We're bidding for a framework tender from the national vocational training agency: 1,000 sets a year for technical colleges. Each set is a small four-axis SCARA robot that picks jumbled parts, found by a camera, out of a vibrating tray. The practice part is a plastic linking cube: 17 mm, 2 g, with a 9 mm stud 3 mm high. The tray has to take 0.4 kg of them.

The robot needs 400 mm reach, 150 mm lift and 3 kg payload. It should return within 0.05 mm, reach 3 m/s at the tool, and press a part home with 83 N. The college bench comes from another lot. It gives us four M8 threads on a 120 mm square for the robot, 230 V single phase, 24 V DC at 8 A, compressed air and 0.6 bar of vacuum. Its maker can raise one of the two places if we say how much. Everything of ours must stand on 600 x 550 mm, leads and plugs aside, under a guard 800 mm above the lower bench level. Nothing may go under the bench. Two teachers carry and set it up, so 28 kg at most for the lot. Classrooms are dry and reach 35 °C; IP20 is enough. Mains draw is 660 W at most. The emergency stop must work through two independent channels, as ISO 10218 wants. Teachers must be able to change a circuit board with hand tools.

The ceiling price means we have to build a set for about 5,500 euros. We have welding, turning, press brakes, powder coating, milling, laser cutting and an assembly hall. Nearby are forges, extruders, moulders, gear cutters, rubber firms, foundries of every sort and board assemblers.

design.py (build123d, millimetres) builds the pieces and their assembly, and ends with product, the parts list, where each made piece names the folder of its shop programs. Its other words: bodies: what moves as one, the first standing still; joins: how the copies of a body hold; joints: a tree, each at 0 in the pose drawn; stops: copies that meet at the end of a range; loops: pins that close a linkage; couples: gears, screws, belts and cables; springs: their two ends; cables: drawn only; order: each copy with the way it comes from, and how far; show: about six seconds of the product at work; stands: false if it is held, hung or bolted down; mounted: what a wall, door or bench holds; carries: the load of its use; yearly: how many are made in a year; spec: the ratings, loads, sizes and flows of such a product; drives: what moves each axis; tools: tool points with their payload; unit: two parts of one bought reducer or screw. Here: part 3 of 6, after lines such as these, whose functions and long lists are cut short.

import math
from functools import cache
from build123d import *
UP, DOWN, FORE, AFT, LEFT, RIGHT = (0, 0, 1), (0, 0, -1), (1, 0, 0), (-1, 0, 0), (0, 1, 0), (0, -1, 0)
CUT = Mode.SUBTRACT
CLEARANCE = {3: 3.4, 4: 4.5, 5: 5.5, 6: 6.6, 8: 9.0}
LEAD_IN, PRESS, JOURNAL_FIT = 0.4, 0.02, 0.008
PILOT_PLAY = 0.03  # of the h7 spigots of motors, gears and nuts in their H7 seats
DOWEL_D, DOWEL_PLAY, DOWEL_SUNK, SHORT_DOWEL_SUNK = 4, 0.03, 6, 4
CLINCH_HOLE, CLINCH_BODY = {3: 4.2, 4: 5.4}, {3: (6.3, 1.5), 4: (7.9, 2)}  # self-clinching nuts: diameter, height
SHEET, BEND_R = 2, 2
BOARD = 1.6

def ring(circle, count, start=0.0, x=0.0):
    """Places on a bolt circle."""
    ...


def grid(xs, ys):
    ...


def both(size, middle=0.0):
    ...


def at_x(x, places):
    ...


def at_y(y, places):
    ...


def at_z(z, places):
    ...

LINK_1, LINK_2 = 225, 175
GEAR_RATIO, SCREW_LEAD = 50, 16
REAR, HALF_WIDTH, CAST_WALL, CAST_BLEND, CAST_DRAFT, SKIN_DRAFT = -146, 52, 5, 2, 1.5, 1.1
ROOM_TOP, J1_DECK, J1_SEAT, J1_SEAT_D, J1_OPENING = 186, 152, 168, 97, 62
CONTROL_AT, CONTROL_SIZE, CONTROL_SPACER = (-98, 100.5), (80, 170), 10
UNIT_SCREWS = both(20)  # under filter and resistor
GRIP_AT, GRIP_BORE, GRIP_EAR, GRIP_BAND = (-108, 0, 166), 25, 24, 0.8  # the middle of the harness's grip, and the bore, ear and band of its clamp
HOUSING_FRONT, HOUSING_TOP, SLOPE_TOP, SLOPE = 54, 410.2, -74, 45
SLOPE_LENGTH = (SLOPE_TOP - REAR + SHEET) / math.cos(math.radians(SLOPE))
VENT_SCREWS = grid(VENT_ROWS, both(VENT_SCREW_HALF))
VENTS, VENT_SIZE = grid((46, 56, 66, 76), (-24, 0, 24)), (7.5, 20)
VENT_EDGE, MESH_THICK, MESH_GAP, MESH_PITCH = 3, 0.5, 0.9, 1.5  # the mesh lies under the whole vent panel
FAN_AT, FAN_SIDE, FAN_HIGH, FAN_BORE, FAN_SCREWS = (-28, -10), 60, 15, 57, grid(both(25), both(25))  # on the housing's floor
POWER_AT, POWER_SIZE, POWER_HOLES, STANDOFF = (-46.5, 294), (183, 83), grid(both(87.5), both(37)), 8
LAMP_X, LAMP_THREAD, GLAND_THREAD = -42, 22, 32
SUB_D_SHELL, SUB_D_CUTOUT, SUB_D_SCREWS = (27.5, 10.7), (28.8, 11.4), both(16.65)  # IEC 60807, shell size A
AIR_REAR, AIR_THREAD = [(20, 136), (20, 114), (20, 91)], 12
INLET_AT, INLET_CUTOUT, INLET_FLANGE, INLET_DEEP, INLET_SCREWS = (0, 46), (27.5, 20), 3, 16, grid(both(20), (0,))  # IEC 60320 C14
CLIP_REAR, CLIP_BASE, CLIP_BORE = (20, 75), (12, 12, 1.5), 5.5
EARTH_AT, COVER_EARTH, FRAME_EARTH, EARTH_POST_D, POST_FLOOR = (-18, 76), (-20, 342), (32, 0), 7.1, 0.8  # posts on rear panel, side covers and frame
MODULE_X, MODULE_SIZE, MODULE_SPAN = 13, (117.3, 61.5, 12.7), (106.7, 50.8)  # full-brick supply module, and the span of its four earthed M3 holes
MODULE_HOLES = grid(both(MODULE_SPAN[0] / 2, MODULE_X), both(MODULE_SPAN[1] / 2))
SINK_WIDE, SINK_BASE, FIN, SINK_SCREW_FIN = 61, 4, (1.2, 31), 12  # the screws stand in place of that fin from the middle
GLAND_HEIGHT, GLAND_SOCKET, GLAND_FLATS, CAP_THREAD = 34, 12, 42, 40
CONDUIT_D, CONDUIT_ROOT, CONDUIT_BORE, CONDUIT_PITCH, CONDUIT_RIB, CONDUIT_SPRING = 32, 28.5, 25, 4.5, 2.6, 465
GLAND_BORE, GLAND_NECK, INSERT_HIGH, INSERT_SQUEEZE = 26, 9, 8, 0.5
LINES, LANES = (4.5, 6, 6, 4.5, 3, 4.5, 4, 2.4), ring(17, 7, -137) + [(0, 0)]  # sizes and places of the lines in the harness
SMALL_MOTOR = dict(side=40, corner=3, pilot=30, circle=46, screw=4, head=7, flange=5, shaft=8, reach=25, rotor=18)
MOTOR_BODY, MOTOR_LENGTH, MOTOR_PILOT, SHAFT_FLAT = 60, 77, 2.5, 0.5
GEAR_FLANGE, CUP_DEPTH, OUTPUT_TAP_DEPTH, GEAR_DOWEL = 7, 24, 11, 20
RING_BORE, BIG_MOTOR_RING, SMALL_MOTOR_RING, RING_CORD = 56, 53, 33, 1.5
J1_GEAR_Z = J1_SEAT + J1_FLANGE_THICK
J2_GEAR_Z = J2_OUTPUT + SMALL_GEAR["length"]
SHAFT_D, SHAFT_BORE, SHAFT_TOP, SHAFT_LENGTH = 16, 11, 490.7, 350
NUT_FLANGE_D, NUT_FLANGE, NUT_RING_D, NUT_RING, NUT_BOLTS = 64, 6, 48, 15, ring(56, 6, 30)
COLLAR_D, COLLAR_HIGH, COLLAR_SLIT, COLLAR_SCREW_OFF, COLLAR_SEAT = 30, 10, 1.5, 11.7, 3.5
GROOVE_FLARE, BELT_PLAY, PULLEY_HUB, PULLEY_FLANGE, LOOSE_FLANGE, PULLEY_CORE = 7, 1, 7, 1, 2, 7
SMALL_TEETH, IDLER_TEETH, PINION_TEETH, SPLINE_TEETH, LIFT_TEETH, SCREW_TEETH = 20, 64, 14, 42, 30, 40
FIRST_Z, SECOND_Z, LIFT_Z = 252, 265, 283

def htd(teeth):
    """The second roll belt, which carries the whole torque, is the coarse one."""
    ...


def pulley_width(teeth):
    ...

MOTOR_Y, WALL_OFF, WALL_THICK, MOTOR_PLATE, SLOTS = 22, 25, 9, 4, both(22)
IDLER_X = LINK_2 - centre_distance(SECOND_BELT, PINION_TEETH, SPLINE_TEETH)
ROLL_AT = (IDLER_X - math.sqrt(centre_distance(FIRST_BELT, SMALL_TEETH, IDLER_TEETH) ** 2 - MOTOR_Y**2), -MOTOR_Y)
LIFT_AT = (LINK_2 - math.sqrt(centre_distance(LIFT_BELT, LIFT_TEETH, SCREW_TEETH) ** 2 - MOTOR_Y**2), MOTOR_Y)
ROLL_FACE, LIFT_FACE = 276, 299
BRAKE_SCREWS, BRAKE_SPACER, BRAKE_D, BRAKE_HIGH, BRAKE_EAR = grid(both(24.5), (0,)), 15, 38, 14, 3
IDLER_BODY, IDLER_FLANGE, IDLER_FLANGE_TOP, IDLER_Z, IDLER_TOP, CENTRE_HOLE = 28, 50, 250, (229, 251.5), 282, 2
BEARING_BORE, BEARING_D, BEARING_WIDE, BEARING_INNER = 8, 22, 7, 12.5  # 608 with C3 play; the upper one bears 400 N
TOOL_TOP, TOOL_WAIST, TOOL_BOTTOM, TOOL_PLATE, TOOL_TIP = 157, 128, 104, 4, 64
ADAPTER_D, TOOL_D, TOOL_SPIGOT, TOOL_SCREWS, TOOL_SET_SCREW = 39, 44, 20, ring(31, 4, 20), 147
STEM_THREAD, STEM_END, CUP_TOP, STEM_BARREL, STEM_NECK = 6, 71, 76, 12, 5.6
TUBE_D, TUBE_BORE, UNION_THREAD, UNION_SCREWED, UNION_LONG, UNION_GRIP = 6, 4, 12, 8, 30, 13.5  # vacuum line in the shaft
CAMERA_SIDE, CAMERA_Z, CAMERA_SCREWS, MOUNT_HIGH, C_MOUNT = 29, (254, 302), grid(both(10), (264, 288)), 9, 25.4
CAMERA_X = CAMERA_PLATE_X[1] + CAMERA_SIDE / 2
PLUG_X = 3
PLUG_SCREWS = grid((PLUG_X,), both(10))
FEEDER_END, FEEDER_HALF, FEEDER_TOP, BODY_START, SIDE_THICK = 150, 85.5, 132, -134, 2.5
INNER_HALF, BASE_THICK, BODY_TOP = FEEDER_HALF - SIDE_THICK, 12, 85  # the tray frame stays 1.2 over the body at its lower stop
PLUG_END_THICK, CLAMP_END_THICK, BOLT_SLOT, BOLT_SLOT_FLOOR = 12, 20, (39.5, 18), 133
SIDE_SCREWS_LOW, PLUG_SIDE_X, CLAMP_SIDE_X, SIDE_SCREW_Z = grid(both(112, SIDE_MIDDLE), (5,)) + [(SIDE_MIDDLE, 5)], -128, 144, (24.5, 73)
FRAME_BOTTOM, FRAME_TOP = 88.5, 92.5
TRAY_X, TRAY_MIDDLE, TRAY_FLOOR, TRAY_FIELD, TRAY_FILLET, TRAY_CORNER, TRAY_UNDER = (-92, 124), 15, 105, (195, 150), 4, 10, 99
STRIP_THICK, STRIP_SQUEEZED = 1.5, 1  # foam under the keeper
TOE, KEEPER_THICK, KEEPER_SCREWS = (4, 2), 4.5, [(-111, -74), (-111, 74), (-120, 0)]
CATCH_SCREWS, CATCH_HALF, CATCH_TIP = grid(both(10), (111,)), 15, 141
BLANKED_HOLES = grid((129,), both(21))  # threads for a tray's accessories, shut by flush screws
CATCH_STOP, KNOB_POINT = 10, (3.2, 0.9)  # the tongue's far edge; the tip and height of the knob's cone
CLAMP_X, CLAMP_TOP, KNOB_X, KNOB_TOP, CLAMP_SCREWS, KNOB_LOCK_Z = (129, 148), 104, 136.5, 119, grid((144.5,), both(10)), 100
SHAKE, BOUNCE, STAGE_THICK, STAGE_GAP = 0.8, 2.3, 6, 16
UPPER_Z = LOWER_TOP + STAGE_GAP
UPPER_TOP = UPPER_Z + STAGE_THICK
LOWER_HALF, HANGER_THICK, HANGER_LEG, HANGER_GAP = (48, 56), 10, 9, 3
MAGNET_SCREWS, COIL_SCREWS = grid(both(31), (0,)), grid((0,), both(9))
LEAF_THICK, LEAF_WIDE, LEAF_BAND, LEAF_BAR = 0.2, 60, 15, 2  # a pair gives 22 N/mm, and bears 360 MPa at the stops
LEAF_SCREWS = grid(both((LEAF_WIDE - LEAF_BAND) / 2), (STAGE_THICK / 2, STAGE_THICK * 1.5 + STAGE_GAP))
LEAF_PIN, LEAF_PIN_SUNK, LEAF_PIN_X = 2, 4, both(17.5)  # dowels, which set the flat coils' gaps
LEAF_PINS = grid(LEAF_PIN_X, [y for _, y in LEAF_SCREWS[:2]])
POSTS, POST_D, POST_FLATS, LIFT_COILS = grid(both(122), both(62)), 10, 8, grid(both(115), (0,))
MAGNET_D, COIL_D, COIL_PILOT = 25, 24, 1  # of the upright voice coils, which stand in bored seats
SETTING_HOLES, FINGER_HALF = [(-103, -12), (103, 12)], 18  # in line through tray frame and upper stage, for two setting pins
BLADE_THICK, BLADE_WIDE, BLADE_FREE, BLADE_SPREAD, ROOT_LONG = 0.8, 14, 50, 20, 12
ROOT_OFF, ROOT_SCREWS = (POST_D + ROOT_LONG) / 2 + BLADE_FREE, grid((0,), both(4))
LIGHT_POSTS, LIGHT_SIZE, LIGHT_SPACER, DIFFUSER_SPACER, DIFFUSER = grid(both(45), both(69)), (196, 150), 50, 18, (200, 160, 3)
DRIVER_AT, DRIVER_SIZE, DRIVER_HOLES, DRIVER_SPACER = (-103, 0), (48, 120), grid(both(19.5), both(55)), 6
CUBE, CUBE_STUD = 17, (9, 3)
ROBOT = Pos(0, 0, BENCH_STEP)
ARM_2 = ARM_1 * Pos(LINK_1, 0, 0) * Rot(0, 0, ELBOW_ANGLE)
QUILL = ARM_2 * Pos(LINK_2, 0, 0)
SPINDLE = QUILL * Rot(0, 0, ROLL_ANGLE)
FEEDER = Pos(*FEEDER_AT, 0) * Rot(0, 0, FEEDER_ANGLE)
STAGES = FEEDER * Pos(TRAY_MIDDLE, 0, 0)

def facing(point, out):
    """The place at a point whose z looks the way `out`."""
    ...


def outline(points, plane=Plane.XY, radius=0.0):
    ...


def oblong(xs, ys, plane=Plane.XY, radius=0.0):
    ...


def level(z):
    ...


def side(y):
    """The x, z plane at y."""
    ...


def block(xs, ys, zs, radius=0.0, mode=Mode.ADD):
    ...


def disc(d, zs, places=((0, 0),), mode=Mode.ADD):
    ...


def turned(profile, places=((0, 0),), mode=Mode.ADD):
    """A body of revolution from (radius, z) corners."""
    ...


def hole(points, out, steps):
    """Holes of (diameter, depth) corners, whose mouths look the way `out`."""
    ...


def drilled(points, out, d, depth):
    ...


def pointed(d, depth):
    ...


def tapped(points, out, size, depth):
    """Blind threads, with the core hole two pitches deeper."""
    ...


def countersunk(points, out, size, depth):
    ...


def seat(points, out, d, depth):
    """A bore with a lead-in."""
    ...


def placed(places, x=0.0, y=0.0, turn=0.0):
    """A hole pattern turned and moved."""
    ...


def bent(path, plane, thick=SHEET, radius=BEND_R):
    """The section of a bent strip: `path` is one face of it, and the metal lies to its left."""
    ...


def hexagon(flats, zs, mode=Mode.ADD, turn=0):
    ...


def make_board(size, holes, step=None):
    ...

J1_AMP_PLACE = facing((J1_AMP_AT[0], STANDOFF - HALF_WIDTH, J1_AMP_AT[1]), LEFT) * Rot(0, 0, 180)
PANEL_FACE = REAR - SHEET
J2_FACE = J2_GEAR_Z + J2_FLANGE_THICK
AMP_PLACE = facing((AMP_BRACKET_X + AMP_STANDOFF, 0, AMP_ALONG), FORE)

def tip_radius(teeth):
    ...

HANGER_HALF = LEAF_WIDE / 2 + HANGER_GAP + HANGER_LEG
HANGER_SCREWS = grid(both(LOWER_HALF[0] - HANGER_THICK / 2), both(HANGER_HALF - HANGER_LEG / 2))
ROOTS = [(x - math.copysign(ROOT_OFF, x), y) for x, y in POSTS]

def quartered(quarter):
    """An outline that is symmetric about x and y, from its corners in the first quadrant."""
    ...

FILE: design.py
def leaf_taps(reach, turns, z):
    """Threads and dowel holes for the leaves that lie on edges so far from the middle."""
    for turn in turns:
        out = (*placed([(1, 0)], turn=turn)[0], 0)
        tapped(at_z(z + STAGE_THICK / 2, placed([(reach, y) for y, _ in LEAF_SCREWS[::2]], turn=turn)), out, 3, 7)
        hole(at_z(z + STAGE_THICK / 2, placed(grid((reach,), LEAF_PIN_X), turn=turn)), out, [(LEAF_PIN - PRESS, 0), *pointed(LEAF_PIN - PRESS, LEAF_PIN_SUNK + 1)])


def make_leaf_hanger(stock=0.0):
    """A portal over the lower stage; its feet are milled."""
    outer, gap = LOWER_HALF[0], HANGER_HALF - HANGER_LEG
    with BuildPart() as part:
        block((outer - HANGER_THICK, outer), both(HANGER_HALF), (BASE_THICK - stock, UPPER_TOP))
        extrude(oblong(both(gap), (0, UPPER_Z), Plane.YZ.offset(outer), HANGER_GAP), HANGER_THICK, dir=AFT, mode=CUT)
        leaf_taps(outer, [0], UPPER_Z)
        tapped(at_z(BASE_THICK, HANGER_SCREWS[2:]), DOWN, 4, 7.2)
    return part.part


def make_lower_stage(stock=0.0):
    """A cross, whose four ends are milled for the leaves."""
    (x, y), arm = LOWER_HALF, LEAF_WIDE / 2
    with BuildPart() as part:
        with BuildSketch() as plan:
            Polygon(*quartered([(x + stock, arm), (arm, arm), (arm, y + stock)]), align=None)
            fillet([v for v in plan.vertices() if max(abs(v.X), abs(v.Y)) < arm + 1], 3)
        extrude(amount=STAGE_THICK)
        countersunk(at_z(STAGE_THICK, COIL_SCREWS), UP, 3, STAGE_THICK)
        drilled(at_z(STAGE_THICK, placed(MAGNET_SCREWS, turn=90)), UP, 3, STAGE_THICK)
        leaf_taps(x, [0, 180], 0)
        leaf_taps(y, [90, 270], 0)
    return part.part


def make_upper_stage(stock=0.0):
    """Its ears clamp the blades, its fingers carry the upright voice coils, and the hangers stand in its windows. Its flanks are milled for the leaves."""
    (x, y), flank, tip = ROOTS[-1], LOWER_HALF[1], LIFT_COILS[1][0] + MAGNET_D / 2 + 2.5
    inner, outer, ear, seat_half = x - ROOT_LONG / 2, x + ROOT_LONG / 2, y + BLADE_WIDE / 2 + 2, LEAF_WIDE / 2 + 2
    quarter = [(tip, FINGER_HALF), (outer + 11, FINGER_HALF), (outer + 11, flank - 16), (outer, flank - 5), (outer, ear), (inner, ear), (inner, flank - 1), (seat_half, flank - 1)]
    with BuildPart() as part:
        with BuildSketch() as plan:
            Polygon(*quartered(quarter), align=None)
            fillet([v for v in plan.vertices() if abs(v.X) > seat_half + 1], 2)
            Rectangle(2 * seat_half, 2 * (flank + stock))
        extrude(amount=STAGE_THICK)
        for way in (-1, 1):
            block((way * (LOWER_HALF[0] - HANGER_THICK - HANGER_GAP), way * (LOWER_HALF[0] + 8)), both(HANGER_HALF + HANGER_GAP), (0, STAGE_THICK), 3, CUT)
        countersunk(at_z(STAGE_THICK, placed(COIL_SCREWS, turn=90)), UP, 3, STAGE_THICK)
        drilled(at_z(STAGE_THICK, [p for root in ROOTS for p in placed(ROOT_SCREWS, *root)]), UP, CLEARANCE[3], STAGE_THICK)
        seat(at_z(STAGE_THICK, LIFT_COILS), UP, MAGNET_D, COIL_PILOT)
        drilled(at_z(STAGE_THICK, LIFT_COILS), UP, CLEARANCE[4], STAGE_THICK)
        drilled(at_z(STAGE_THICK, SETTING_HOLES), UP, DOWEL_D + DOWEL_PLAY, STAGE_THICK)
        leaf_taps(flank, [90, 270], 0)
    return part.part


def make_leaf_spring():
    """Flat; it stands on its edge y = 0 and bends in the two bands beside its window."""
    with BuildPart() as part:
        block(both(LEAF_WIDE / 2), (0, 2 * STAGE_THICK + STAGE_GAP), (0, LEAF_THICK), 1)
        block(both(LEAF_WIDE / 2 - LEAF_BAND), (STAGE_THICK - 2, STAGE_THICK + STAGE_GAP + 2), (0, LEAF_THICK), 2, CUT)
        drilled(at_z(0, LEAF_SCREWS), DOWN, CLEARANCE[3], LEAF_THICK)
        drilled(at_z(0, LEAF_PINS), DOWN, LEAF_PIN + DOWEL_PLAY, LEAF_THICK)
    return part.part


def make_leaf_bar():
    with BuildPart() as part:
        block(both(LEAF_WIDE / 2), both(STAGE_THICK / 2), (0, LEAF_BAR), 0.5)
        drilled([(x, 0, 0) for x, _ in LEAF_SCREWS[::2]], DOWN, CLEARANCE[3], LEAF_BAR)
        drilled([(x, 0, 0) for x in LEAF_PIN_X], DOWN, LEAF_PIN + 0.4, LEAF_BAR)
    return part.part


def make_bounce_blade():
    """About the middle of its root."""
    with BuildPart() as part:
        block((-ROOT_LONG / 2, ROOT_OFF + POST_D / 2 + 1), both(BLADE_WIDE / 2), (0, BLADE_THICK), 1)
        drilled(at_z(0, ROOT_SCREWS), DOWN, CLEARANCE[3], BLADE_THICK)
        drilled([(ROOT_OFF, 0, 0)], DOWN, CLEARANCE[4], BLADE_THICK)
    return part.part


def make_root_plate():
    with BuildPart() as part:
        block(both(ROOT_LONG / 2), both(BLADE_WIDE / 2), (0, LEAF_BAR), 0.5)
        drilled(at_z(0, ROOT_SCREWS), DOWN, CLEARANCE[3], LEAF_BAR)
    return part.part


ROOT_HIGH, POST_BOTTOM = BLADE_SPREAD - STAGE_THICK, UPPER_TOP + BLADE_THICK


def make_root_block():
    """Under an ear of the upper stage, for the lower blade."""
    with BuildPart() as part:
        block(both(ROOT_LONG / 2), both(BLADE_WIDE / 2), (0, ROOT_HIGH))
        drilled(at_z(0, ROOT_SCREWS), DOWN, 3, ROOT_HIGH)
    return part.part


POST_LONG = FRAME_BOTTOM - POST_BOTTOM
POST_GRIP = both(5, POST_LONG / 2)


def make_tray_post():
    """Its flats take a spanner."""
    r, c = POST_D / 2, LEAD_IN
    with BuildPart() as part:
        turned([(0, 0), (r - c, 0), (r, c), (r, POST_LONG - c), (r - c, POST_LONG), (0, POST_LONG)])
        tapped([(0, 0, 0)], DOWN, 4, 9.5)
        tapped([(0, 0, POST_LONG)], UP, 4, 9.5)
        for way in (-1, 1):
            block((way * POST_FLATS / 2, way * r), both(r), POST_GRIP, mode=CUT)
    return part.part


def make_tray_frame():
    thick, high = FRAME_TOP - FRAME_BOTTOM, (FRAME_BOTTOM, FRAME_TOP)
    with BuildPart() as part:
        block((BODY_START, FEEDER_END), both(FEEDER_HALF), high, 2)
        block(both(TRAY_FIELD[0] / 2, TRAY_MIDDLE), both(TRAY_FIELD[1] / 2), high, 4, CUT)
        for y in both(BOLT_SLOT[0]):
            block((BOLT_SLOT_FLOOR, FEEDER_END + 5), both(BOLT_SLOT[1] / 2, y), high, 3, CUT)
        countersunk(at_z(FRAME_TOP, placed(POSTS + LIFT_COILS, TRAY_MIDDLE)), UP, 4, thick)
        seat(at_z(FRAME_BOTTOM, placed(LIFT_COILS, TRAY_MIDDLE)), DOWN, COIL_D, COIL_PILOT)
        drilled(at_z(FRAME_BOTTOM, placed(SETTING_HOLES, TRAY_MIDDLE)), DOWN, DOWEL_D + DOWEL_PLAY, thick)
        drilled(at_z(FRAME_TOP, KEEPER_SCREWS + [(CLAMP_SIDE_X, -79)]), UP, 3, thick)
        drilled(at_z(FRAME_TOP, BLANKED_HOLES), UP, 4, thick)
        countersunk(at_z(FRAME_BOTTOM, CLAMP_SCREWS), DOWN, 3, thick)
    return part.part


def make_tray():
    with BuildPart() as hollow:
        block(both(TRAY_FIELD[0] / 2 + TRAY_FILLET, TRAY_MIDDLE), both(TRAY_FIELD[1] / 2 + TRAY_FILLET), (TRAY_FLOOR, FEEDER_TOP), TRAY_CORNER)
        fillet(hollow.edges().group_by(Axis.Z)[0], TRAY_FILLET)
    with BuildPart() as part:
        block(TRAY_X, both(FEEDER_HALF), (FRAME_TOP, FEEDER_TOP), 2)
        block((TRAY_X[0] - TOE[0], TRAY_X[0] + 2), both(FEEDER_HALF), (FRAME_TOP, FRAME_TOP + TOE[1]))
        add(hollow.part, mode=CUT)
        block(both(TRAY_FIELD[0] / 2, TRAY_MIDDLE), both(TRAY_FIELD[1] / 2), (FRAME_TOP, TRAY_UNDER), TRAY_CORNER, CUT)
        drilled(at_x(TRAY_X[1], CATCH_SCREWS), FORE, 3, 10)
    return part.part


KEEPER_REBATE = (TRAY_X[0] - TOE[0] - 0.4, FRAME_TOP + TOE[1] + STRIP_SQUEEZED)  # its end and its roof


def make_keeper():
    """Its lip squares the tray, and presses a foam strip on the tray's toe."""
    lip, top = TRAY_X[0], FRAME_TOP + KEEPER_THICK
    with BuildPart() as part:
        block((BODY_START, lip), both(FEEDER_HALF), (FRAME_TOP, top))
        block((KEEPER_REBATE[0], lip), both(FEEDER_HALF), (FRAME_TOP, KEEPER_REBATE[1]), mode=CUT)
        drilled(at_z(top, KEEPER_SCREWS), UP, CLEARANCE[3], KEEPER_THICK)
    return part.part

def make_tray_catch():
    """Its tongue runs against the end of the clamp's mouth; the knob's cone then draws it home by its seat, and the tray against the keeper."""
    top, (tip, sunk) = FRAME_TOP + SHEET, KNOB_POINT
    with BuildPart() as part:
        extrude(bent([(TRAY_X[1], CATCH_SCREWS[0][1] + 5), (TRAY_X[1], FRAME_TOP), (CATCH_TIP, FRAME_TOP)], side(-CATCH_HALF)), 2 * CATCH_HALF, dir=LEFT)
        corners = [(CLAMP_X[0] - 0.5, CATCH_HALF), (CLAMP_X[0] - 0.5, CATCH_STOP), (CATCH_TIP - 2, CATCH_STOP), (CATCH_TIP, CATCH_STOP - 2), (CATCH_TIP, CATCH_HALF)]
        extrude(outline(corners, level(FRAME_TOP)), SHEET, dir=UP, mode=CUT)
        drilled(at_x(TRAY_X[1], CATCH_SCREWS), AFT, CLEARANCE[3], SHEET)
        hole([(KNOB_X, 0, top)], UP, [(tip + 2 * sunk, 0), (tip, sunk), (tip, SHEET)])
    return part.part


CLAMP_MOUTH = ((TRAY_X[1] - 4, CATCH_TIP + 0.5), (-CATCH_HALF - 6, CATCH_STOP + 0.2), (FRAME_TOP, FRAME_TOP + SHEET + 0.5))  # open toward the tray and the near side
MOUTH_CORNER = 2.5


def make_clamp_block():
    under = CLAMP_MOUTH[2][1]
    with BuildPart() as part:
        block(CLAMP_X, both(CATCH_HALF), (FRAME_TOP, CLAMP_TOP))
        block(*CLAMP_MOUTH, MOUTH_CORNER, CUT)
        drilled([(KNOB_X, 0, CLAMP_TOP)], UP, 5, CLAMP_TOP - under)
        drilled([(CLAMP_X[1], 0, KNOB_LOCK_Z)], FORE, 4, CLAMP_X[1] - KNOB_X)
        tapped(at_z(FRAME_TOP, CLAMP_SCREWS), DOWN, 3, 7)
    return part.part


KNOB_THREAD, KNOB_RELIEF, KNOB_NECK = CLAMP_TOP - FRAME_TOP - SHEET + 0.5, 1.5, 3.8


def make_clamp_knob():
    """z = 0 is the root of its cone, which centres the catch and presses it on the frame."""
    top, neck, (tip, sunk) = KNOB_TOP - FRAME_TOP - SHEET, KNOB_THREAD + KNOB_RELIEF, KNOB_POINT
    with BuildPart() as part:
        turned([(0, -sunk), (tip / 2, -sunk), (2.5, 0), (2.5, KNOB_THREAD), (KNOB_NECK / 2, KNOB_THREAD), (KNOB_NECK / 2, neck), (4, neck), (4, top - 0.6), (3.4, top), (0, top)])
    return part.part


def make_diffuser():
    with BuildPart() as part:
        block(both(DIFFUSER[0] / 2), both(DIFFUSER[1] / 2), (0, DIFFUSER[2]), 3)
        drilled(at_z(0, LIGHT_POSTS), DOWN, CLEARANCE[3], DIFFUSER[2])
    return part.part


def make_backlight_board():
    return make_board(LIGHT_SIZE, LIGHT_POSTS)


def make_feeder_board():
    return make_board(DRIVER_SIZE, DRIVER_HOLES)


# ======== Bought parts, to their catalogue sizes

CAP_HEAD = {3: (5.5, 2.5), 4: (7, 3), 5: (8.5, 4), 6: (10, 5), 8: (13, 6)}  # head, key
BUTTON_HEAD, PAN_HEAD = {3: (5.7, 1.65), 4: (7.6, 2.2), 5: (9.5, 2.75)}, {3: (5.6, 2.4), 4: (8, 3.1)}
SMALL_KEY, SET_KEY = {3: 2, 4: 2.5, 5: 3}, {3: 1.5, 4: 2, 5: 2.5}
JACK_HEAD, JACK_THREAD = (4.75, 4.8), (2.84, 0.635, 4.2)  # a D-sub's jack screw: flats and height; its 4-40 UNC thread, pitch and depth


def cross_recess(d, zs):
    for x, y in ((0.5, 0.12), (0.12, 0.5)):
        block(both(x * d), both(y * d), zs, mode=CUT)


@cache
def make_screw(standard, d, length):
    r, c = d / 2, min(0.12 * d, 0.6)
    shank = [(0, -length), (r - c, -length), (r, c - length)]
    with BuildPart() as part:
        if standard == "ISO4762":
            head, key = CAP_HEAD[d]
            turned([*shank, (r, 0), (head / 2, 0), (head / 2, 0.9 * d), (0.45 * head, d), (0, d)])
            hexagon(key, (0.45 * d, d), CUT)
        elif standard == "ISO7380":
            head, high = BUTTON_HEAD[d]
            turned([*shank, (r, 0), (head / 2, 0), (head / 2, 0.15 * high), (0.45 * head, 0.4 * high), (0.22 * head, high), (0, high)])
            hexagon(SMALL_KEY[d], (0.3 * high, high), CUT)
        elif standard == "ISO7045":
            head, high = PAN_HEAD[d]
            turned([*shank, (r, 0), (head / 2, 0), (head / 2, 0.45 * high), (0.3 * head, high), (0, high)])
            cross_recess(d, (0.4 * high, high))
        elif standard == "ISO10642":
            turned([*shank, (r, -0.62 * d), (1.12 * d, 0), (0, 0)])
            hexagon(SMALL_KEY[d], (-0.44 * d, 0), CUT)
        elif standard == "cross":
            turned([*shank, (r, -0.62 * d), (1.12 * d, 0), (0, 0)])
            cross_recess(d, (-0.4 * d, 0))
        elif standard == "jack":
            turned([*shank, (r, 0), (0, 0)])
            hexagon(JACK_HEAD[0], (0, JACK_HEAD[1]))
            drilled([(0, 0, JACK_HEAD[1])], UP, JACK_THREAD[0], JACK_THREAD[2])
        else:
            turned([*shank, (r, 0), (0, 0)])
            hexagon(SET_KEY[d], (-0.39 * min(length, 5), 0), CUT)
    return part.part


@cache
def make_sleeve(outer, bore, high):
    with BuildPart() as part:
        disc(outer, (0, high))
        disc(bore, (0, high), mode=CUT)
    return part.part


def make_blind_post():
    with BuildPart() as part:
        disc(EARTH_POST_D, (0, STANDOFF))
        disc(4, (POST_FLOOR, STANDOFF), mode=CUT)
    return part.part


@cache
def make_dowel(d, length):
    with BuildPart() as part:
        turned([(0, 0), (0.4 * d, 0), (d / 2, d / 10), (d / 2, length - d / 10), (0.4 * d, length), (0, length)])
    return part.part


@cache
def make_nut(thread, flats, high):
    with BuildPart() as part:
        hexagon(flats, (0, high))
        disc(thread, (0, high), mode=CUT)
    return part.part


def make_clinch_nut(size):
    r, shank, (body, high) = size / 2, CLINCH_HOLE[size] / 2, CLINCH_BODY[size]
    with BuildPart() as part:
        turned([(r, -0.9), (shank, -0.9), (shank, 0), (body / 2, 0), (body / 2, high), (r, high)])
    return part.part


def make_supply_module():
    """z = 0 lies on the board, and the base plate is its top. Its pins are left out."""
    long, wide, high = MODULE_SIZE
    with BuildPart() as part:
        block(both(long / 2, MODULE_X), both(wide / 2), (0, high), 2)
        drilled(at_z(high, MODULE_HOLES), UP, 3, high)
    return part.part


def make_heat_sink():
    """z = 0 is its base's underside, which four screws draw onto the module's base plate. The fins stand upright in the housing."""
    pitch, last = MODULE_SPAN[0] / 2 / SINK_SCREW_FIN, SINK_SCREW_FIN + 1
    with BuildPart() as part:
        block(both(last * pitch + FIN[0] / 2, MODULE_X), both(SINK_WIDE / 2), (0, SINK_BASE))
        with Locations(*[(MODULE_X + k * pitch, 0, SINK_BASE + FIN[1] / 2) for k in range(-last, last + 1) if abs(k) != SINK_SCREW_FIN]):
            Box(FIN[0], SINK_WIDE, FIN[1])
        drilled(at_z(SINK_BASE, MODULE_HOLES), UP, CLEARANCE[3], SINK_BASE)
    return part.part


def make_fan():
    """z = 0 is its inlet. Frame, struts and hub, without the blades."""
    with BuildPart() as part:
        block(both(FAN_SIDE / 2), both(FAN_SIDE / 2), (0, FAN_HIGH), 4)
        disc(FAN_BORE, (0, FAN_HIGH), mode=CUT)
        disc(26, (1.5, FAN_HIGH))
        for xs, ys in ((both(FAN_SIDE / 2), both(1.5)), (both(1.5), both(FAN_SIDE / 2))):
            block(xs, ys, (FAN_HIGH - 2, FAN_HIGH))
        disc(3, (0, 8), FAN_SCREWS, CUT)
    return part.part


def make_vent_mesh():
    """Stops a wire of 1 mm, swarf and screws; the vent panel's six screws pass through it and clamp it. Its openings are drawn under the vents only, one way."""
    first, last = VENTS[0][0], VENTS[-1][0]
    with BuildPart() as part:
        block((VENT_EDGE + 1, SLOPE_LENGTH - VENT_EDGE - 1), both(HALF_WIDTH - 5), (0, MESH_THICK), 2)
        drilled(at_z(0, VENT_SCREWS), DOWN, CLEARANCE[3], MESH_THICK)
        with Locations(((first + last) / 2, 0)), GridLocations(MESH_PITCH, 0, int((last - first + VENT_SIZE[0]) / MESH_PITCH), 1):
            Box(MESH_GAP, 2 * VENTS[-1][1] + VENT_SIZE[1], 4 * MESH_THICK, mode=CUT)
    return part.part


def make_harness_clamp():
    """P-clip about the middle of its loop. Its two ears lie together on the +x side, where a screw draws them shut; they are drawn as one."""
    r, high = GRIP_BORE / 2 + GRIP_BAND, both(INSERT_HIGH / 2 + 0.5)
    with BuildPart() as part:
        disc(2 * r, high)
        block((r - 2 * GRIP_BAND, r), (0, GRIP_EAR + 4.5), high)
        disc(GRIP_BORE, high, mode=CUT)
        drilled([(r, GRIP_EAR, 0)], FORE, CLEARANCE[4], 2 * GRIP_BAND)
    return part.part


def make_mains_inlet():
    """z = 0 is the panel's face, with which its mouth is flush; its flange lies behind the panel."""
    (wide, high), back = INLET_CUTOUT, -SHEET - INLET_FLANGE
    with BuildPart() as part:
        block(both(wide / 2 - 0.25), both(high / 2 - 0.25), (-SHEET - INLET_DEEP, 0), 1)
        block(both(25), both(11), (back, -SHEET), 5)
        extrude(outline([(-12, -8), (12, -8), (12, 3), (7, 8), (-7, 8), (-12, 3)]), 16, dir=DOWN, mode=CUT)
        disc(3.2, (back, -SHEET), INLET_SCREWS, CUT)
    return part.part


CLIP_EYE = CLIP_BASE[2] + CLIP_BORE / 2


def make_cable_clip():
    """z = 0 is its glued face; the cable runs along x."""
    with BuildPart() as part:
        block(both(CLIP_BASE[0] / 2), both(CLIP_BASE[1] / 2), (0, CLIP_BASE[2]), 1.5)
        with Locations(facing((0, 0, CLIP_EYE), FORE)):
            Cylinder(CLIP_BORE / 2 + 1, 4)
            Cylinder(CLIP_BORE / 2 - 0.05, 4, mode=CUT)
    return part.part


LUG_THICK, LUG_LONG, LUG_BARREL, LOCK_WASHER = 0.8, 15, 5, (8, 4.3, 0.5)


def make_earth_lug():
    """Ring terminal M4; its barrel, which takes two wires, looks along -y."""
    with BuildPart() as part:
        disc(8, (0, LUG_THICK))
        block(both(LUG_BARREL / 2), (-LUG_LONG, 0), (0, LUG_THICK))
        with Locations(facing((0, 3 - LUG_LONG, LUG_BARREL / 2 + 0.2), RIGHT)):
            Cylinder(LUG_BARREL / 2, 6)
        disc(LOCK_WASHER[1], (0, LUG_THICK), mode=CUT)
    return part.part


SPACER_STUD = 6


@cache
def make_spacer(length, stud=SPACER_STUD):
    """Hexagon spacer M3 with a stud below, or tapped through."""
    with BuildPart() as part:
        hexagon(5.5, (0, length))
        if stud:
            disc(3, (-stud, 0))
        disc(3, (max(length - 8, 1) if stud else 0, length), mode=CUT)
    return part.part


def make_o_ring(bore):
    with BuildPart() as part:
        Torus((bore + RING_CORD) / 2, RING_CORD / 2)
    return part.part


def motor_case(side, corner, pilot, circle, screw, head, flange, shaft, rotor, **rest):
    """z = 0 is the flange's face, and the shaft points down."""
    half, bolts = side / 2, ring(circle, 4, 45)
    with BuildPart() as part:
        block(both(half), both(half), (0, MOTOR_BODY), corner)
        disc(pilot - PILOT_PLAY, (-MOTOR_PILOT, 0))
        for x, y in bolts:
            inner = abs(x) - head / 2 - 0.5
            block((math.copysign(inner, x), math.copysign(side, x)), (math.copysign(inner, y), math.copysign(side, y)), (flange, MOTOR_BODY), head / 2, CUT)
        disc(CLEARANCE[screw], (0, flange), bolts, CUT)
        disc(shaft + 0.1, (-MOTOR_PILOT, MOTOR_BODY), mode=CUT)
        disc(rotor + 1, (11.9, MOTOR_BODY - 9.9), mode=CUT)
        block((-half - 5, -half + 1), both(7), (MOTOR_BODY - 14, MOTOR_BODY - 4), 1)  # keyed power socket
    return part.part


def motor_rotor(shaft, reach, rotor, **case):
    with BuildPart() as part:
        disc(shaft, (-reach, MOTOR_BODY + 8))
        disc(rotor, (12, MOTOR_BODY - 10))
        block((shaft / 2 - SHAFT_FLAT, shaft), both(shaft), (-reach, -MOTOR_PILOT - 1), mode=CUT)
    return part.part


def motor_encoder(side, shaft, **case):
    with BuildPart() as part:
        disc(side - 5, (MOTOR_BODY, MOTOR_LENGTH))
        fillet(part.edges().group_by(Axis.Z)[-1], 2)
        disc(shaft + 2, (MOTOR_BODY, MOTOR_BODY + 9), mode=CUT)
        block((-side / 2 - 3, -side / 2 + 5), both(5), (MOTOR_BODY + 5, MOTOR_BODY + 12), 1)  # keyed signal socket
    return part.part


def circular_spline(flange, body, length, bolts, bolt, cup, output, pin, **rest):
    """With the outer ring of the crossed-roller bearing and the lip seal; z = 0 is the motor's side."""
    r, race, flange, body = output / 2 + 0.04, CUP_DEPTH + 5, flange - PILOT_PLAY, body - PILOT_PLAY
    with BuildPart() as part:
        turned([(cup / 2 + 0.9, 0), (flange / 2, 0), (flange / 2, GEAR_FLANGE), (body / 2, GEAR_FLANGE), (body / 2, length - 3), (r, length - 3), (r, race + 3), (r + 3, race), (r, race - 3),
                (r, CUP_DEPTH - 1), (cup / 2 + 2, CUP_DEPTH - 1), (cup / 2 + 2, 11), (cup / 2 + 0.9, 11)])
        disc(CLEARANCE[bolt], (0, GEAR_FLANGE), bolts, CUT)
        disc(DOWEL_D + DOWEL_PLAY, (0, GEAR_FLANGE), [pin], CUT)
    return part.part


def flexspline(length, cup, output, taps, tap, output_pin, **rest):
    """The cup with the bearing's inner ring, which is the output."""
    r, race = (output - PILOT_PLAY) / 2, CUP_DEPTH + 5
    with BuildPart() as part:
        turned([(cup / 2, 1), (cup / 2 + 0.8, 1), (cup / 2 + 0.8, CUP_DEPTH), (r, CUP_DEPTH), (r, race - 3), (r + 3, race), (r, race + 3), (r, length), (0, length), (0, CUP_DEPTH), (cup / 2, CUP_DEPTH)])
        disc(tap, (length - OUTPUT_TAP_DEPTH, length), taps, CUT)
        disc(DOWEL_D + DOWEL_PLAY, (length - DOWEL_SUNK - 1, length), [output_pin], CUT)
    return part.part


def wave_generator(shaft, cup, hub, set_screw, **rest):
    with BuildPart() as part:
        disc(cup - 0.2, (2, 10))
        disc(hub, (10, 21))
        disc(shaft, (2, 21), mode=CUT)
        drilled([(hub / 2, 0, set_screw)], FORE, 4, hub / 2)
    return part.part


def make_shaft():
    """Hollow, with a flat for the tool and a thread for the vacuum union. Its right-hand ball track and its straight tracks run out at the top, which enters the nuts first."""
    r, ball, low = SHAFT_D / 2, 1.3, SHAFT_TOP - SHAFT_LENGTH
    turn = Edge.make_helix(SCREW_LEAD, SCREW_LEAD, r + 0.3)
    with BuildPart() as track:
        with BuildSketch(Plane.XZ):
            with Locations((r + 0.3, 0)):
                Circle(ball)
        sweep(path=turn, is_frenet=True)
    with BuildPart() as part:
        turned([(0, low), (r - LEAD_IN, low), (r, low + LEAD_IN), (r, SHAFT_TOP - LEAD_IN), (r - LEAD_IN, SHAFT_TOP), (0, SHAFT_TOP)])
        for k in range(18):
            add(Pos(0, 0, SHAFT_TOP - COLLAR_HIGH - 2 - k * SCREW_LEAD) * Rot(0, 0, 30) * track.part, mode=CUT)
        disc(2 * ball, (low, SHAFT_TOP), ring(SHAFT_D + 1.2, 2, 90), CUT)
        disc(SHAFT_BORE, (low, SHAFT_TOP), mode=CUT)
        disc(UNION_THREAD, (SHAFT_TOP - UNION_SCREWED, SHAFT_TOP), mode=CUT)
        block((r - 1, r), both(r), both(4, TOOL_SET_SCREW), mode=CUT)
    return part.part


def make_shaft_union():
    """Push-in at both ends; z = 0 is its top, flush with the shaft's."""
    grip, body = TUBE_D / 2 - 0.04, SHAFT_BORE / 2 - 0.2
    with BuildPart() as part:
        turned([(grip, 0), (UNION_THREAD / 2, 0), (UNION_THREAD / 2, -UNION_SCREWED), (body, -UNION_SCREWED), (body, -UNION_LONG), (body - 0.4, -UNION_LONG), (grip, 2 - UNION_LONG),
                (grip, UNION_GRIP - UNION_LONG), (TUBE_BORE / 2, UNION_GRIP - UNION_LONG), (TUBE_BORE / 2, -UNION_GRIP), (grip, -UNION_GRIP)])
    return part.part


def nut_ring(nut):
    """The outer ring of a rotary nut; z = 0 is the flange's seat."""
    r, spigot = nut / 2 + 0.04, (NUT_RING_D - PILOT_PLAY) / 2
    with BuildPart() as part:
        turned([(r, -NUT_RING), (spigot, -NUT_RING), (spigot, 0), (NUT_FLANGE_D / 2, 0), (NUT_FLANGE_D / 2, NUT_FLANGE), (r, NUT_FLANGE), (r, -1), (r + 2, -3), (r + 2, -7), (r, -9)])
        disc(CLEARANCE[4], (0, NUT_FLANGE), NUT_BOLTS, CUT)
    return part.part


NUT_TAP_DEPTH = 7


def rotary_nut(d, zs, seat_z, taps, end, keyed):
    r, low, high = d / 2, zs[0] - seat_z, zs[1] - seat_z
    with BuildPart() as part:
        turned([(SHAFT_D / 2 + 0.03, low), (r, low), (r, -9), (r + 2, -7), (r + 2, -3), (r, -1), (r, high), (SHAFT_D / 2 + 0.03, high)])
        drilled(at_z(high if end == UP else low, taps), end, 3, NUT_TAP_DEPTH)
        if keyed:  # the rows of balls that run in the straight tracks
            disc(2.54, (low + 3, high - 3), ring(SHAFT_D + 1.2, 2, 90))
    return part.part


def make_brake():
    """z = 0 is the face of its ears."""
    with BuildPart() as part:
        disc(BRAKE_D, (-BRAKE_HIGH, 0))
        with BuildSketch(level(-BRAKE_EAR)):
            SlotCenterToCenter(2 * BRAKE_SCREWS[1][0], 8)
        extrude(amount=BRAKE_EAR)
        disc(CLEARANCE[3], (-BRAKE_EAR, 0), BRAKE_SCREWS, CUT)
        disc(15, (-BRAKE_HIGH, 0), mode=CUT)
        disc(31, (-5.2, -2.8), mode=CUT)
    return part.part


def make_brake_hub():
    """The friction disc on its hub, whose bore has a flat."""
    with BuildPart() as bore:
        disc(SMALL_MOTOR["shaft"], (-7, 0))
        block((SMALL_MOTOR["shaft"] / 2 - SHAFT_FLAT, 8), both(8), (-7, 0), mode=CUT)
    with BuildPart() as part:
        disc(14, (-7, 0))
        disc(30, (-5, -3))
        add(bore.part, mode=CUT)
    return part.part


def belt(first, second, z):
    """A toothed belt round two pulleys, each (x, y, teeth); its back alone is drawn."""
    (x0, y0, _), (x1, y1, _) = first, second
    r0, r1, form = tip_radius(first[2]), tip_radius(second[2]), htd(first[2])
    line, spread = math.atan2(y1 - y0, x1 - x0), math.acos((r0 - r1) / math.hypot(x1 - x0, y1 - y0))

    def on(x, y, r, angle):
        return x + r * math.cos(line + angle), y + r * math.sin(line + angle)

    with BuildPart() as part:
        with BuildSketch(level(z + BELT_PLAY / 2)):
            for more, mode in ((form["back"], Mode.ADD), (0.01, CUT)):
                a, b = [on(x0, y0, r0 + more, t) for t in (spread, math.pi, -spread)], [on(x1, y1, r1 + more, t) for t in (-spread, 0, spread)]
                with BuildLine():
                    ThreePointArc(*a)
                    Line(a[2], b[0])
                    ThreePointArc(*b)
                    Line(b[2], a[0])
                make_face(mode=mode)
        extrude(amount=form["wide"])
    return part.part


def make_gland():
    """z = 0 is the panel's face."""
    collar, socket = GLAND_FLATS / 2 - 0.2, CONDUIT_D / 2 + 0.05
    with BuildPart() as part:
        hexagon(GLAND_FLATS, (0, 4.5), turn=30)
        turned([(0, -GLAND_NECK), (GLAND_THREAD / 2, -GLAND_NECK), (GLAND_THREAD / 2, 0), (collar, 0), (collar, GLAND_SOCKET - 3), (collar - 2, GLAND_SOCKET - 2), (collar - 2, GLAND_SOCKET),
                (CAP_THREAD / 2, GLAND_SOCKET), (CAP_THREAD / 2, GLAND_SOCKET + 10), (socket, GLAND_SOCKET + 10), (socket, GLAND_SOCKET), (0, GLAND_SOCKET)])
        disc(GLAND_BORE, (-GLAND_NECK, GLAND_SOCKET), mode=CUT)
    return part.part


def make_gland_insert():
    """Grips each line, so that no pull or twist reaches the plugs: one in the gland of arm 2, one in the clamp down in the pedestal."""
    with BuildPart() as part:
        disc(GLAND_BORE + 2 * INSERT_SQUEEZE, (0, INSERT_HIGH))
        for d, at in zip(LINES, LANES):
            disc(d, (0, INSERT_HIGH), [at], CUT)
    return part.part


def make_gland_cap():
    """Its claw lies in a groove of the conduit, which swivels in it."""
    socket, claw = CONDUIT_D / 2 + 0.05, GLAND_SOCKET + 3 * CONDUIT_PITCH
    with BuildPart() as part:
        turned([(CAP_THREAD / 2, GLAND_SOCKET), (23, GLAND_SOCKET), (23, GLAND_HEIGHT - 3), (20, GLAND_HEIGHT), (socket, GLAND_HEIGHT), (socket, claw + CONDUIT_PITCH - 0.2), (CONDUIT_ROOT / 2 + 0.1, claw + CONDUIT_PITCH - 0.2),
                (CONDUIT_ROOT / 2 + 0.1, claw + CONDUIT_RIB + 0.1), (socket, claw + CONDUIT_RIB + 0.1), (socket, GLAND_SOCKET + 11), (CAP_THREAD / 2, GLAND_SOCKET + 11)])
        disc(3, (GLAND_SOCKET + 1, GLAND_HEIGHT - 4), ring(45.6, 16))
    return part.part


def make_conduit():
    """Its ends stand on the shoulder's and the elbow's axes."""
    r, foot = LINK_1 / 2, HOUSING_TOP + GLAND_SOCKET
    with BuildLine(Plane.XZ) as way:
        Line((0, foot), (0, CONDUIT_SPRING))
        ThreePointArc((0, CONDUIT_SPRING), (r, CONDUIT_SPRING + r), (LINK_1, CONDUIT_SPRING))
        Line((LINK_1, CONDUIT_SPRING), (LINK_1, foot))
    path, rib = way.wire(), CONDUIT_RIB
    count = round(path.length / CONDUIT_PITCH)
    spots = [(rib / 2 + k * (path.length - rib) / count) / path.length for k in range(count + 1)]
    with BuildPart() as part:
        with BuildSketch(level(foot)):
            Circle(CONDUIT_ROOT / 2)
            Circle(CONDUIT_BORE / 2, mode=CUT)
        sweep(path=path)
        with Locations(*[Location(Plane(path.position_at(s), x_dir=LEFT, z_dir=path.tangent_at(s))) * Pos(0, 0, -rib / 2) for s in spots]):
            add(make_sleeve(CONDUIT_D, CONDUIT_ROOT - 1.5, rib))
    return part.part


DOME_THREAD = 20  # the lens screws into its holder


def make_lamp_base():
    with BuildPart() as part:
        turned([(0, -24), (9, -24), (9, -12), (LAMP_THREAD / 2, -12), (LAMP_THREAD / 2, 0), (14.5, 0), (14.5, 7), (13.5, 8), (DOME_THREAD / 2, 8), (DOME_THREAD / 2, 2), (0, 2)])
    return part.part


def make_lamp_dome():
    with BuildPart() as part:
        with BuildSketch(Plane.XZ):
            with Locations((0, 8)):
                Circle(12.5)
                Rectangle(13, 13, align=Align.MIN, mode=Mode.INTERSECT)
        revolve(axis=Axis.Z)
        disc(DOME_THREAD, (3, 8))
    return part.part


@cache
def make_socket(thread, flange, high, behind, flutes=0):
    """A round keyed panel socket; z = 0 is the panel's face."""
    mouth = thread / 2 - 2
    with BuildPart() as part:
        turned([(0, -behind), (thread / 2, -behind), (thread / 2, 0), (flange / 2, 0), (flange / 2, 2.5), (flange / 2 - 1.5, 2.5), (flange / 2 - 1.5, high), (mouth, high), (mouth, high / 2), (0, high / 2)])
        block((mouth - 1, mouth + 0.5), both(0.7), (high / 2, high))
        if flutes:
            disc(2, (3.5, high), ring(flange - 2.4, flutes), CUT)
    return part.part


def release_stem(tube, play):
    """The barbed stem that keeps a release ring in its fitting."""
    return [(tube / 2 + 1 + play, 14), (tube / 2 + 1 + play, 10.5 + play), (tube / 2 + 1.6 + play, 10.5 + play), (tube / 2 + 1.6 + play, 9 - play)]


@cache
def make_air_fitting(tube):
    """Push-in bulkhead union."""
    with BuildPart() as part:
        hexagon(14, (0, 3))
        disc(AIR_THREAD, (-9, 0))
        disc(tube + 7, (3, 13.5))
        turned([(0, 14), *release_stem(tube, 0.02), (tube / 2 + 0.1, 8.98), (tube / 2 + 0.1, -9), (0, -9)], mode=CUT)
    return part.part


@cache
def make_release_ring(tube):
    with BuildPart() as part:
        turned([(tube / 2 + 0.1, 16), (tube / 2 + 2.2, 16), (tube / 2 + 2.8, 14), *release_stem(tube, 0), (tube / 2 + 0.1, 9)])
    return part.part


@cache
def make_sub_d():
    """D-subminiature socket, shell size A; z = 0 is the panel's face."""
    long, wide = [size / 2 for size in SUB_D_SHELL]
    short = long - 2 * wide * math.tan(math.radians(10))
    with BuildPart() as part:
        block(both(19.6), both(6.25), (0, 1), 1)
        extrude(outline([(-11.3, -4), (11.3, -4), (12.7, 4), (-12.7, 4)], radius=2), 6, dir=UP)
        extrude(outline([(-short, -wide), (short, -wide), (long, wide), (-long, wide)], radius=1.5), 8, dir=DOWN)
        disc(3.2, (0, 1), grid(SUB_D_SCREWS, (0,)), CUT)
    return part.part


def make_button():
    with BuildPart() as part:
        turned([(0, -13), (4, -13), (4, -9), (AIR_THREAD / 2, -9), (AIR_THREAD / 2, 0), (7, 0), (7, 2), (4.5, 3), (4.5, 4.5), (0, 5)])
    return part.part


def screwed_unit(size):
    """A filter or resistor in a can, tapped from below."""
    with BuildPart() as part:
        block(both(size[0] / 2), both(size[1] / 2), (0, size[2]), 2)
        disc(4, (0, 8), grid(UNIT_SCREWS, (0,)), CUT)
    return part.part


def make_camera():
    """About the lens's axis, with a C-mount."""
    half, (low, high) = CAMERA_SIDE / 2, CAMERA_Z
    with BuildPart() as part:
        block(both(half), both(half), (low, low + 3), 1)
        block(both(half), both(half), (high - 4, high), 1)
        block((-half, half - 1), both(half - 1), CAMERA_Z)
        disc(28, (low - MOUNT_HIGH, low))
        disc(C_MOUNT, (low - MOUNT_HIGH, low - 2), mode=CUT)
        drilled(at_x(-half, CAMERA_SCREWS), AFT, 3, 5)
        drilled(at_z(high, PLUG_SCREWS), UP, 3, 5)
    return part.part


def make_camera_shell():
    half, (low, high) = CAMERA_SIDE / 2, CAMERA_Z
    with BuildPart() as part:
        block((2 - half, half), both(half), (low + 3, high - 4), 1)
        block((-half, half - 1), both(half - 1), CAMERA_Z, mode=CUT)
    return part.part


def make_lens():
    top = CAMERA_Z[0] - MOUNT_HIGH
    steps = [(C_MOUNT, 4), (C_MOUNT, 0), (30, 0), (30, -4), (37, -4), (37, -16), (35.5, -16), (35.5, -18), (37, -18), (37, -28), (38, -28), (38, -40), (36, -42), (32, -42), (28, -37)]
    with BuildPart() as part:
        turned([(0, top + 4), *[(d / 2, top + z) for d, z in steps], (0, top - 38)])
        for d, zs in ((37, (-11, -4)), (38, (-38, -28))):  # grip ribs of both rings
            disc(1.6, [top + z for z in zs], ring(d + 0.6, 36), CUT)
        for angle, z in ((-57, -9), (-20, -22)):  # lock screws of iris and focus
            with Locations(Pos(0, 0, top + z) * Rot(0, 0, angle) * Pos(20, 0, 0) * Rot(0, 90, 0)):
                Cylinder(2, 7)
    return part.part


PLUG_TOP = CAMERA_Z[1] + 46


def make_camera_plug():
    """RJ45 with two lock screws and a ribbed boot."""
    foot = CAMERA_Z[1]
    with BuildPart() as part:
        block((-5, 11), both(13.5), (foot, foot + 13), 3)
        loft([oblong((-4, 10), both(7.5), level(foot + 13), 3), oblong((-2.5, 8.5), both(5.5), level(foot + 27), 4)], ruled=True)
        disc(8.5, (foot + 27, PLUG_TOP), [(PLUG_X, 0)])
        for k in range(4):
            disc(11.5 - 0.3 * k, (foot + 28 + 4.7 * k, foot + 31 + 4.7 * k), [(PLUG_X, 0)])
        disc(4.5, (foot + 13, foot + 22), PLUG_SCREWS)
        disc(3, (foot - 4, foot), PLUG_SCREWS)
    return part.part


def make_suction_cup():
    """One fold of bellows, which gives 2.5; its lip seals on a cube's stud within 2 of its middle."""
    outside = [(4.5, CUP_TOP), (4.5, STEM_END - 1), (2.6, STEM_END - 2), (3.6, STEM_END - 3.3), (2.2, TOOL_TIP + 2), (3, TOOL_TIP)]
    inside = [(2.4, TOOL_TIP), (1.4, TOOL_TIP + 2), (2.6, STEM_END - 3.3), (1.5, STEM_END - 2), (1.5, STEM_END), (2.45, STEM_END), (2.45, CUP_TOP)]
    with BuildPart() as part:
        turned(outside + inside)
    return part.part


def make_keeper_strip():
    """As thick as it is free; its ends are skived, so that the tray slides under it. z = 0 is its glued face."""
    half = FEEDER_HALF - 3
    with BuildPart() as part:
        extrude(outline([(-half, 0), (5 - half, -STRIP_THICK), (half - 5, -STRIP_THICK), (half, 0)], Plane.YZ.offset(TRAY_X[0] - TOE[0])), TOE[0] - 0.5, dir=FORE)
    return part.part


MAGNET_EAR = 5


@cache
def make_flat_magnet():
    """The magnet yoke of a flat voice coil; its end walls limit the stroke."""
    with BuildPart() as part:
        block(both(26), both(20), (0, STAGE_GAP - 2), 2)
        block(both(35), both(6), (0, MAGNET_EAR), 2)
        block(both(20 + SHAKE), both(20), (7, STAGE_GAP), mode=CUT)
        disc(CLEARANCE[3], (0, MAGNET_EAR), MAGNET_SCREWS, CUT)
    return part.part


@cache
def make_flat_coil():
    with BuildPart() as part:
        block(both(20), both(18), (7.5, STAGE_GAP), 2)
        drilled(at_z(STAGE_GAP, COIL_SCREWS), UP, 3, 5)
    return part.part


MAGNET_SEAT, LIFT_COIL_HIGH, COIL_RIM = UPPER_TOP - COIL_PILOT, FRAME_BOTTOM - UPPER_TOP + 2 * COIL_PILOT, (12, 13.5)


@cache
def make_round_magnet():
    """Its top and its lip limit the stroke."""
    r, top, lip = (MAGNET_D - PILOT_PLAY) / 2, LIFT_COIL_HIGH - 9 - BOUNCE, COIL_RIM[1] + BOUNCE
    with BuildPart() as part:
        turned([(0, 0), (r, 0), (r, top), (10.5, top), (10.5, lip), (11.4, lip), (11.4, 9), (8, 9), (8, top), (0, top)])
        disc(4, (0, 8), mode=CUT)
    return part.part


@cache
def make_round_coil():
    r, top, (low, rim) = (COIL_D - PILOT_PLAY) / 2, LIFT_COIL_HIGH, COIL_RIM
    with BuildPart() as part:
        turned([(0, top), (r, top), (r, top - 9), (10.2, top - 9), (10.2, rim), (11.1, rim), (11.1, low), (8.3, low), (8.3, top - 9), (0, top - 9)])
        disc(4, (top - 7.5, top), mode=CUT)
    return part.part


@cache
def make_cube():
    """A linking cube about its middle: five sockets, and a stud on top."""
    half, (d, high) = CUBE / 2, CUBE_STUD
    with BuildPart() as part:
        Box(CUBE, CUBE, CUBE)
        fillet(part.edges(), 0.8)
        Box(CUBE - 3.4, CUBE - 3.4, CUBE - 3.4, mode=CUT)
        disc(d, (half, half + high))
        disc(d - 3.5, (0, half + high - 1), mode=CUT)
        for way in (FORE, AFT, LEFT, RIGHT, DOWN):
            drilled([tuple(Vector(way) * half)], way, d, 2)
    return part.part


# ======== Places

FLIP = Rot(180, 0, 0)
J1_MOTOR = ROBOT * Pos(0, 0, J1_SEAT) * FLIP
J1_GEAR = ROBOT * Pos(0, 0, J1_GEAR_Z)
J2_MOTOR = ARM_2 * Pos(0, 0, J2_FACE) * Rot(0, 0, 180)
J2_GEAR = ARM_2 * Pos(0, 0, J2_GEAR_Z) * Rot(0, 0, 180) * FLIP
LIFT_MOTOR, ROLL_MOTOR = ARM_2 * Pos(*LIFT_AT, LIFT_FACE) * Rot(0, 0, 180), ARM_2 * Pos(*ROLL_AT, ROLL_FACE)
SMALL_MOTORS = [J2_MOTOR, LIFT_MOTOR, ROLL_MOTOR]
BRAKE = LIFT_MOTOR * Pos(0, 0, -MOTOR_PLATE - BRAKE_SPACER)
IDLER = ARM_2 * Pos(IDLER_X, 0, 0)
SMALL_PULLEY, IDLER_PINION = ARM_2 * Pos(*ROLL_AT, FIRST_Z), IDLER * Pos(0, 0, SECOND_Z)
LIFT_PULLEY = LIFT_MOTOR * Pos(0, 0, LIFT_Z - LIFT_FACE)
SPLINE_PULLEY, SCREW_PULLEY = SPINDLE * Pos(0, 0, SECOND_Z), QUILL * Pos(0, 0, LIFT_Z + pulley_width(SCREW_TEETH)) * FLIP

BEARINGS = [IDLER * Pos(0, 0, z) for z in (IDLER_Z[0], IDLER_Z[1] - BEARING_WIDE)]
COLLARS = [SPINDLE * Pos(0, 0, z) * Rot(0, 0, 122) for z in (SHAFT_TOP - COLLAR_HIGH, TOOL_TOP)]
CAMERA = QUILL * Pos(CAMERA_X, 0, 0)
AMPS = [ROBOT * J1_AMP_PLACE, *[motor * AMP_PLACE for motor in SMALL_MOTORS]]
CONTROL = ROBOT * facing((CONTROL_AT[0], CAST_WALL + CONTROL_SPACER - HALF_WIDTH, CONTROL_AT[1]), LEFT)
CONVERSION = ROBOT * facing((POWER_AT[0], STANDOFF - HALF_WIDTH, POWER_AT[1]), LEFT)
POWER = ROBOT * facing((POWER_AT[0], HALF_WIDTH - STANDOFF, POWER_AT[1]), RIGHT)
DRIVER = STAGES * Pos(*DRIVER_AT, BASE_THICK + DRIVER_SPACER)
LIGHT_Z = BASE_THICK + LIGHT_SPACER
DIFFUSER_Z = LIGHT_Z + BOARD + DIFFUSER_SPACER


def on(frame, points, out=UP):
    return [frame * facing(p, out) for p in points]


def on_each(frames, points, out=UP):
    return [at for frame in frames for at in on(frame, points, out)]


def on_panel(places):
    return on(ROBOT, at_x(PANEL_FACE, places), AFT)


def on_deck(places):
    return on(ARM_2, at_z(HOUSING_TOP, places))


def on_stage(z, units):
    return [STAGES * Pos(x, y, z) * Rot(0, 0, turn) for x, y, turn in units]


def behind(places):
    """Where the nuts of panel parts lie."""
    return [at * Pos(0, 0, -SHEET) * FLIP for at in places]


def in_tray(cubes):
    return [FEEDER * Pos(x, y, TRAY_FLOOR + CUBE / 2) * Rot(0, 0, turn) * Rot(0, 0 if up else -90, 0) for x, y, turn, up in cubes]


GLANDS = [frame * Pos(0, 0, HOUSING_TOP) for frame in (ROBOT, ARM_2)]
LAMP = ROBOT * Pos(LAMP_X, 0, HOUSING_TOP)
RIGHT_EARTH, LEFT_EARTH = [ROBOT * facing(*at_y(way * HALF_WIDTH, [COVER_EARTH]), (0, -way, 0)) * Rot(0, 0, 90) for way in (-1, 1)]
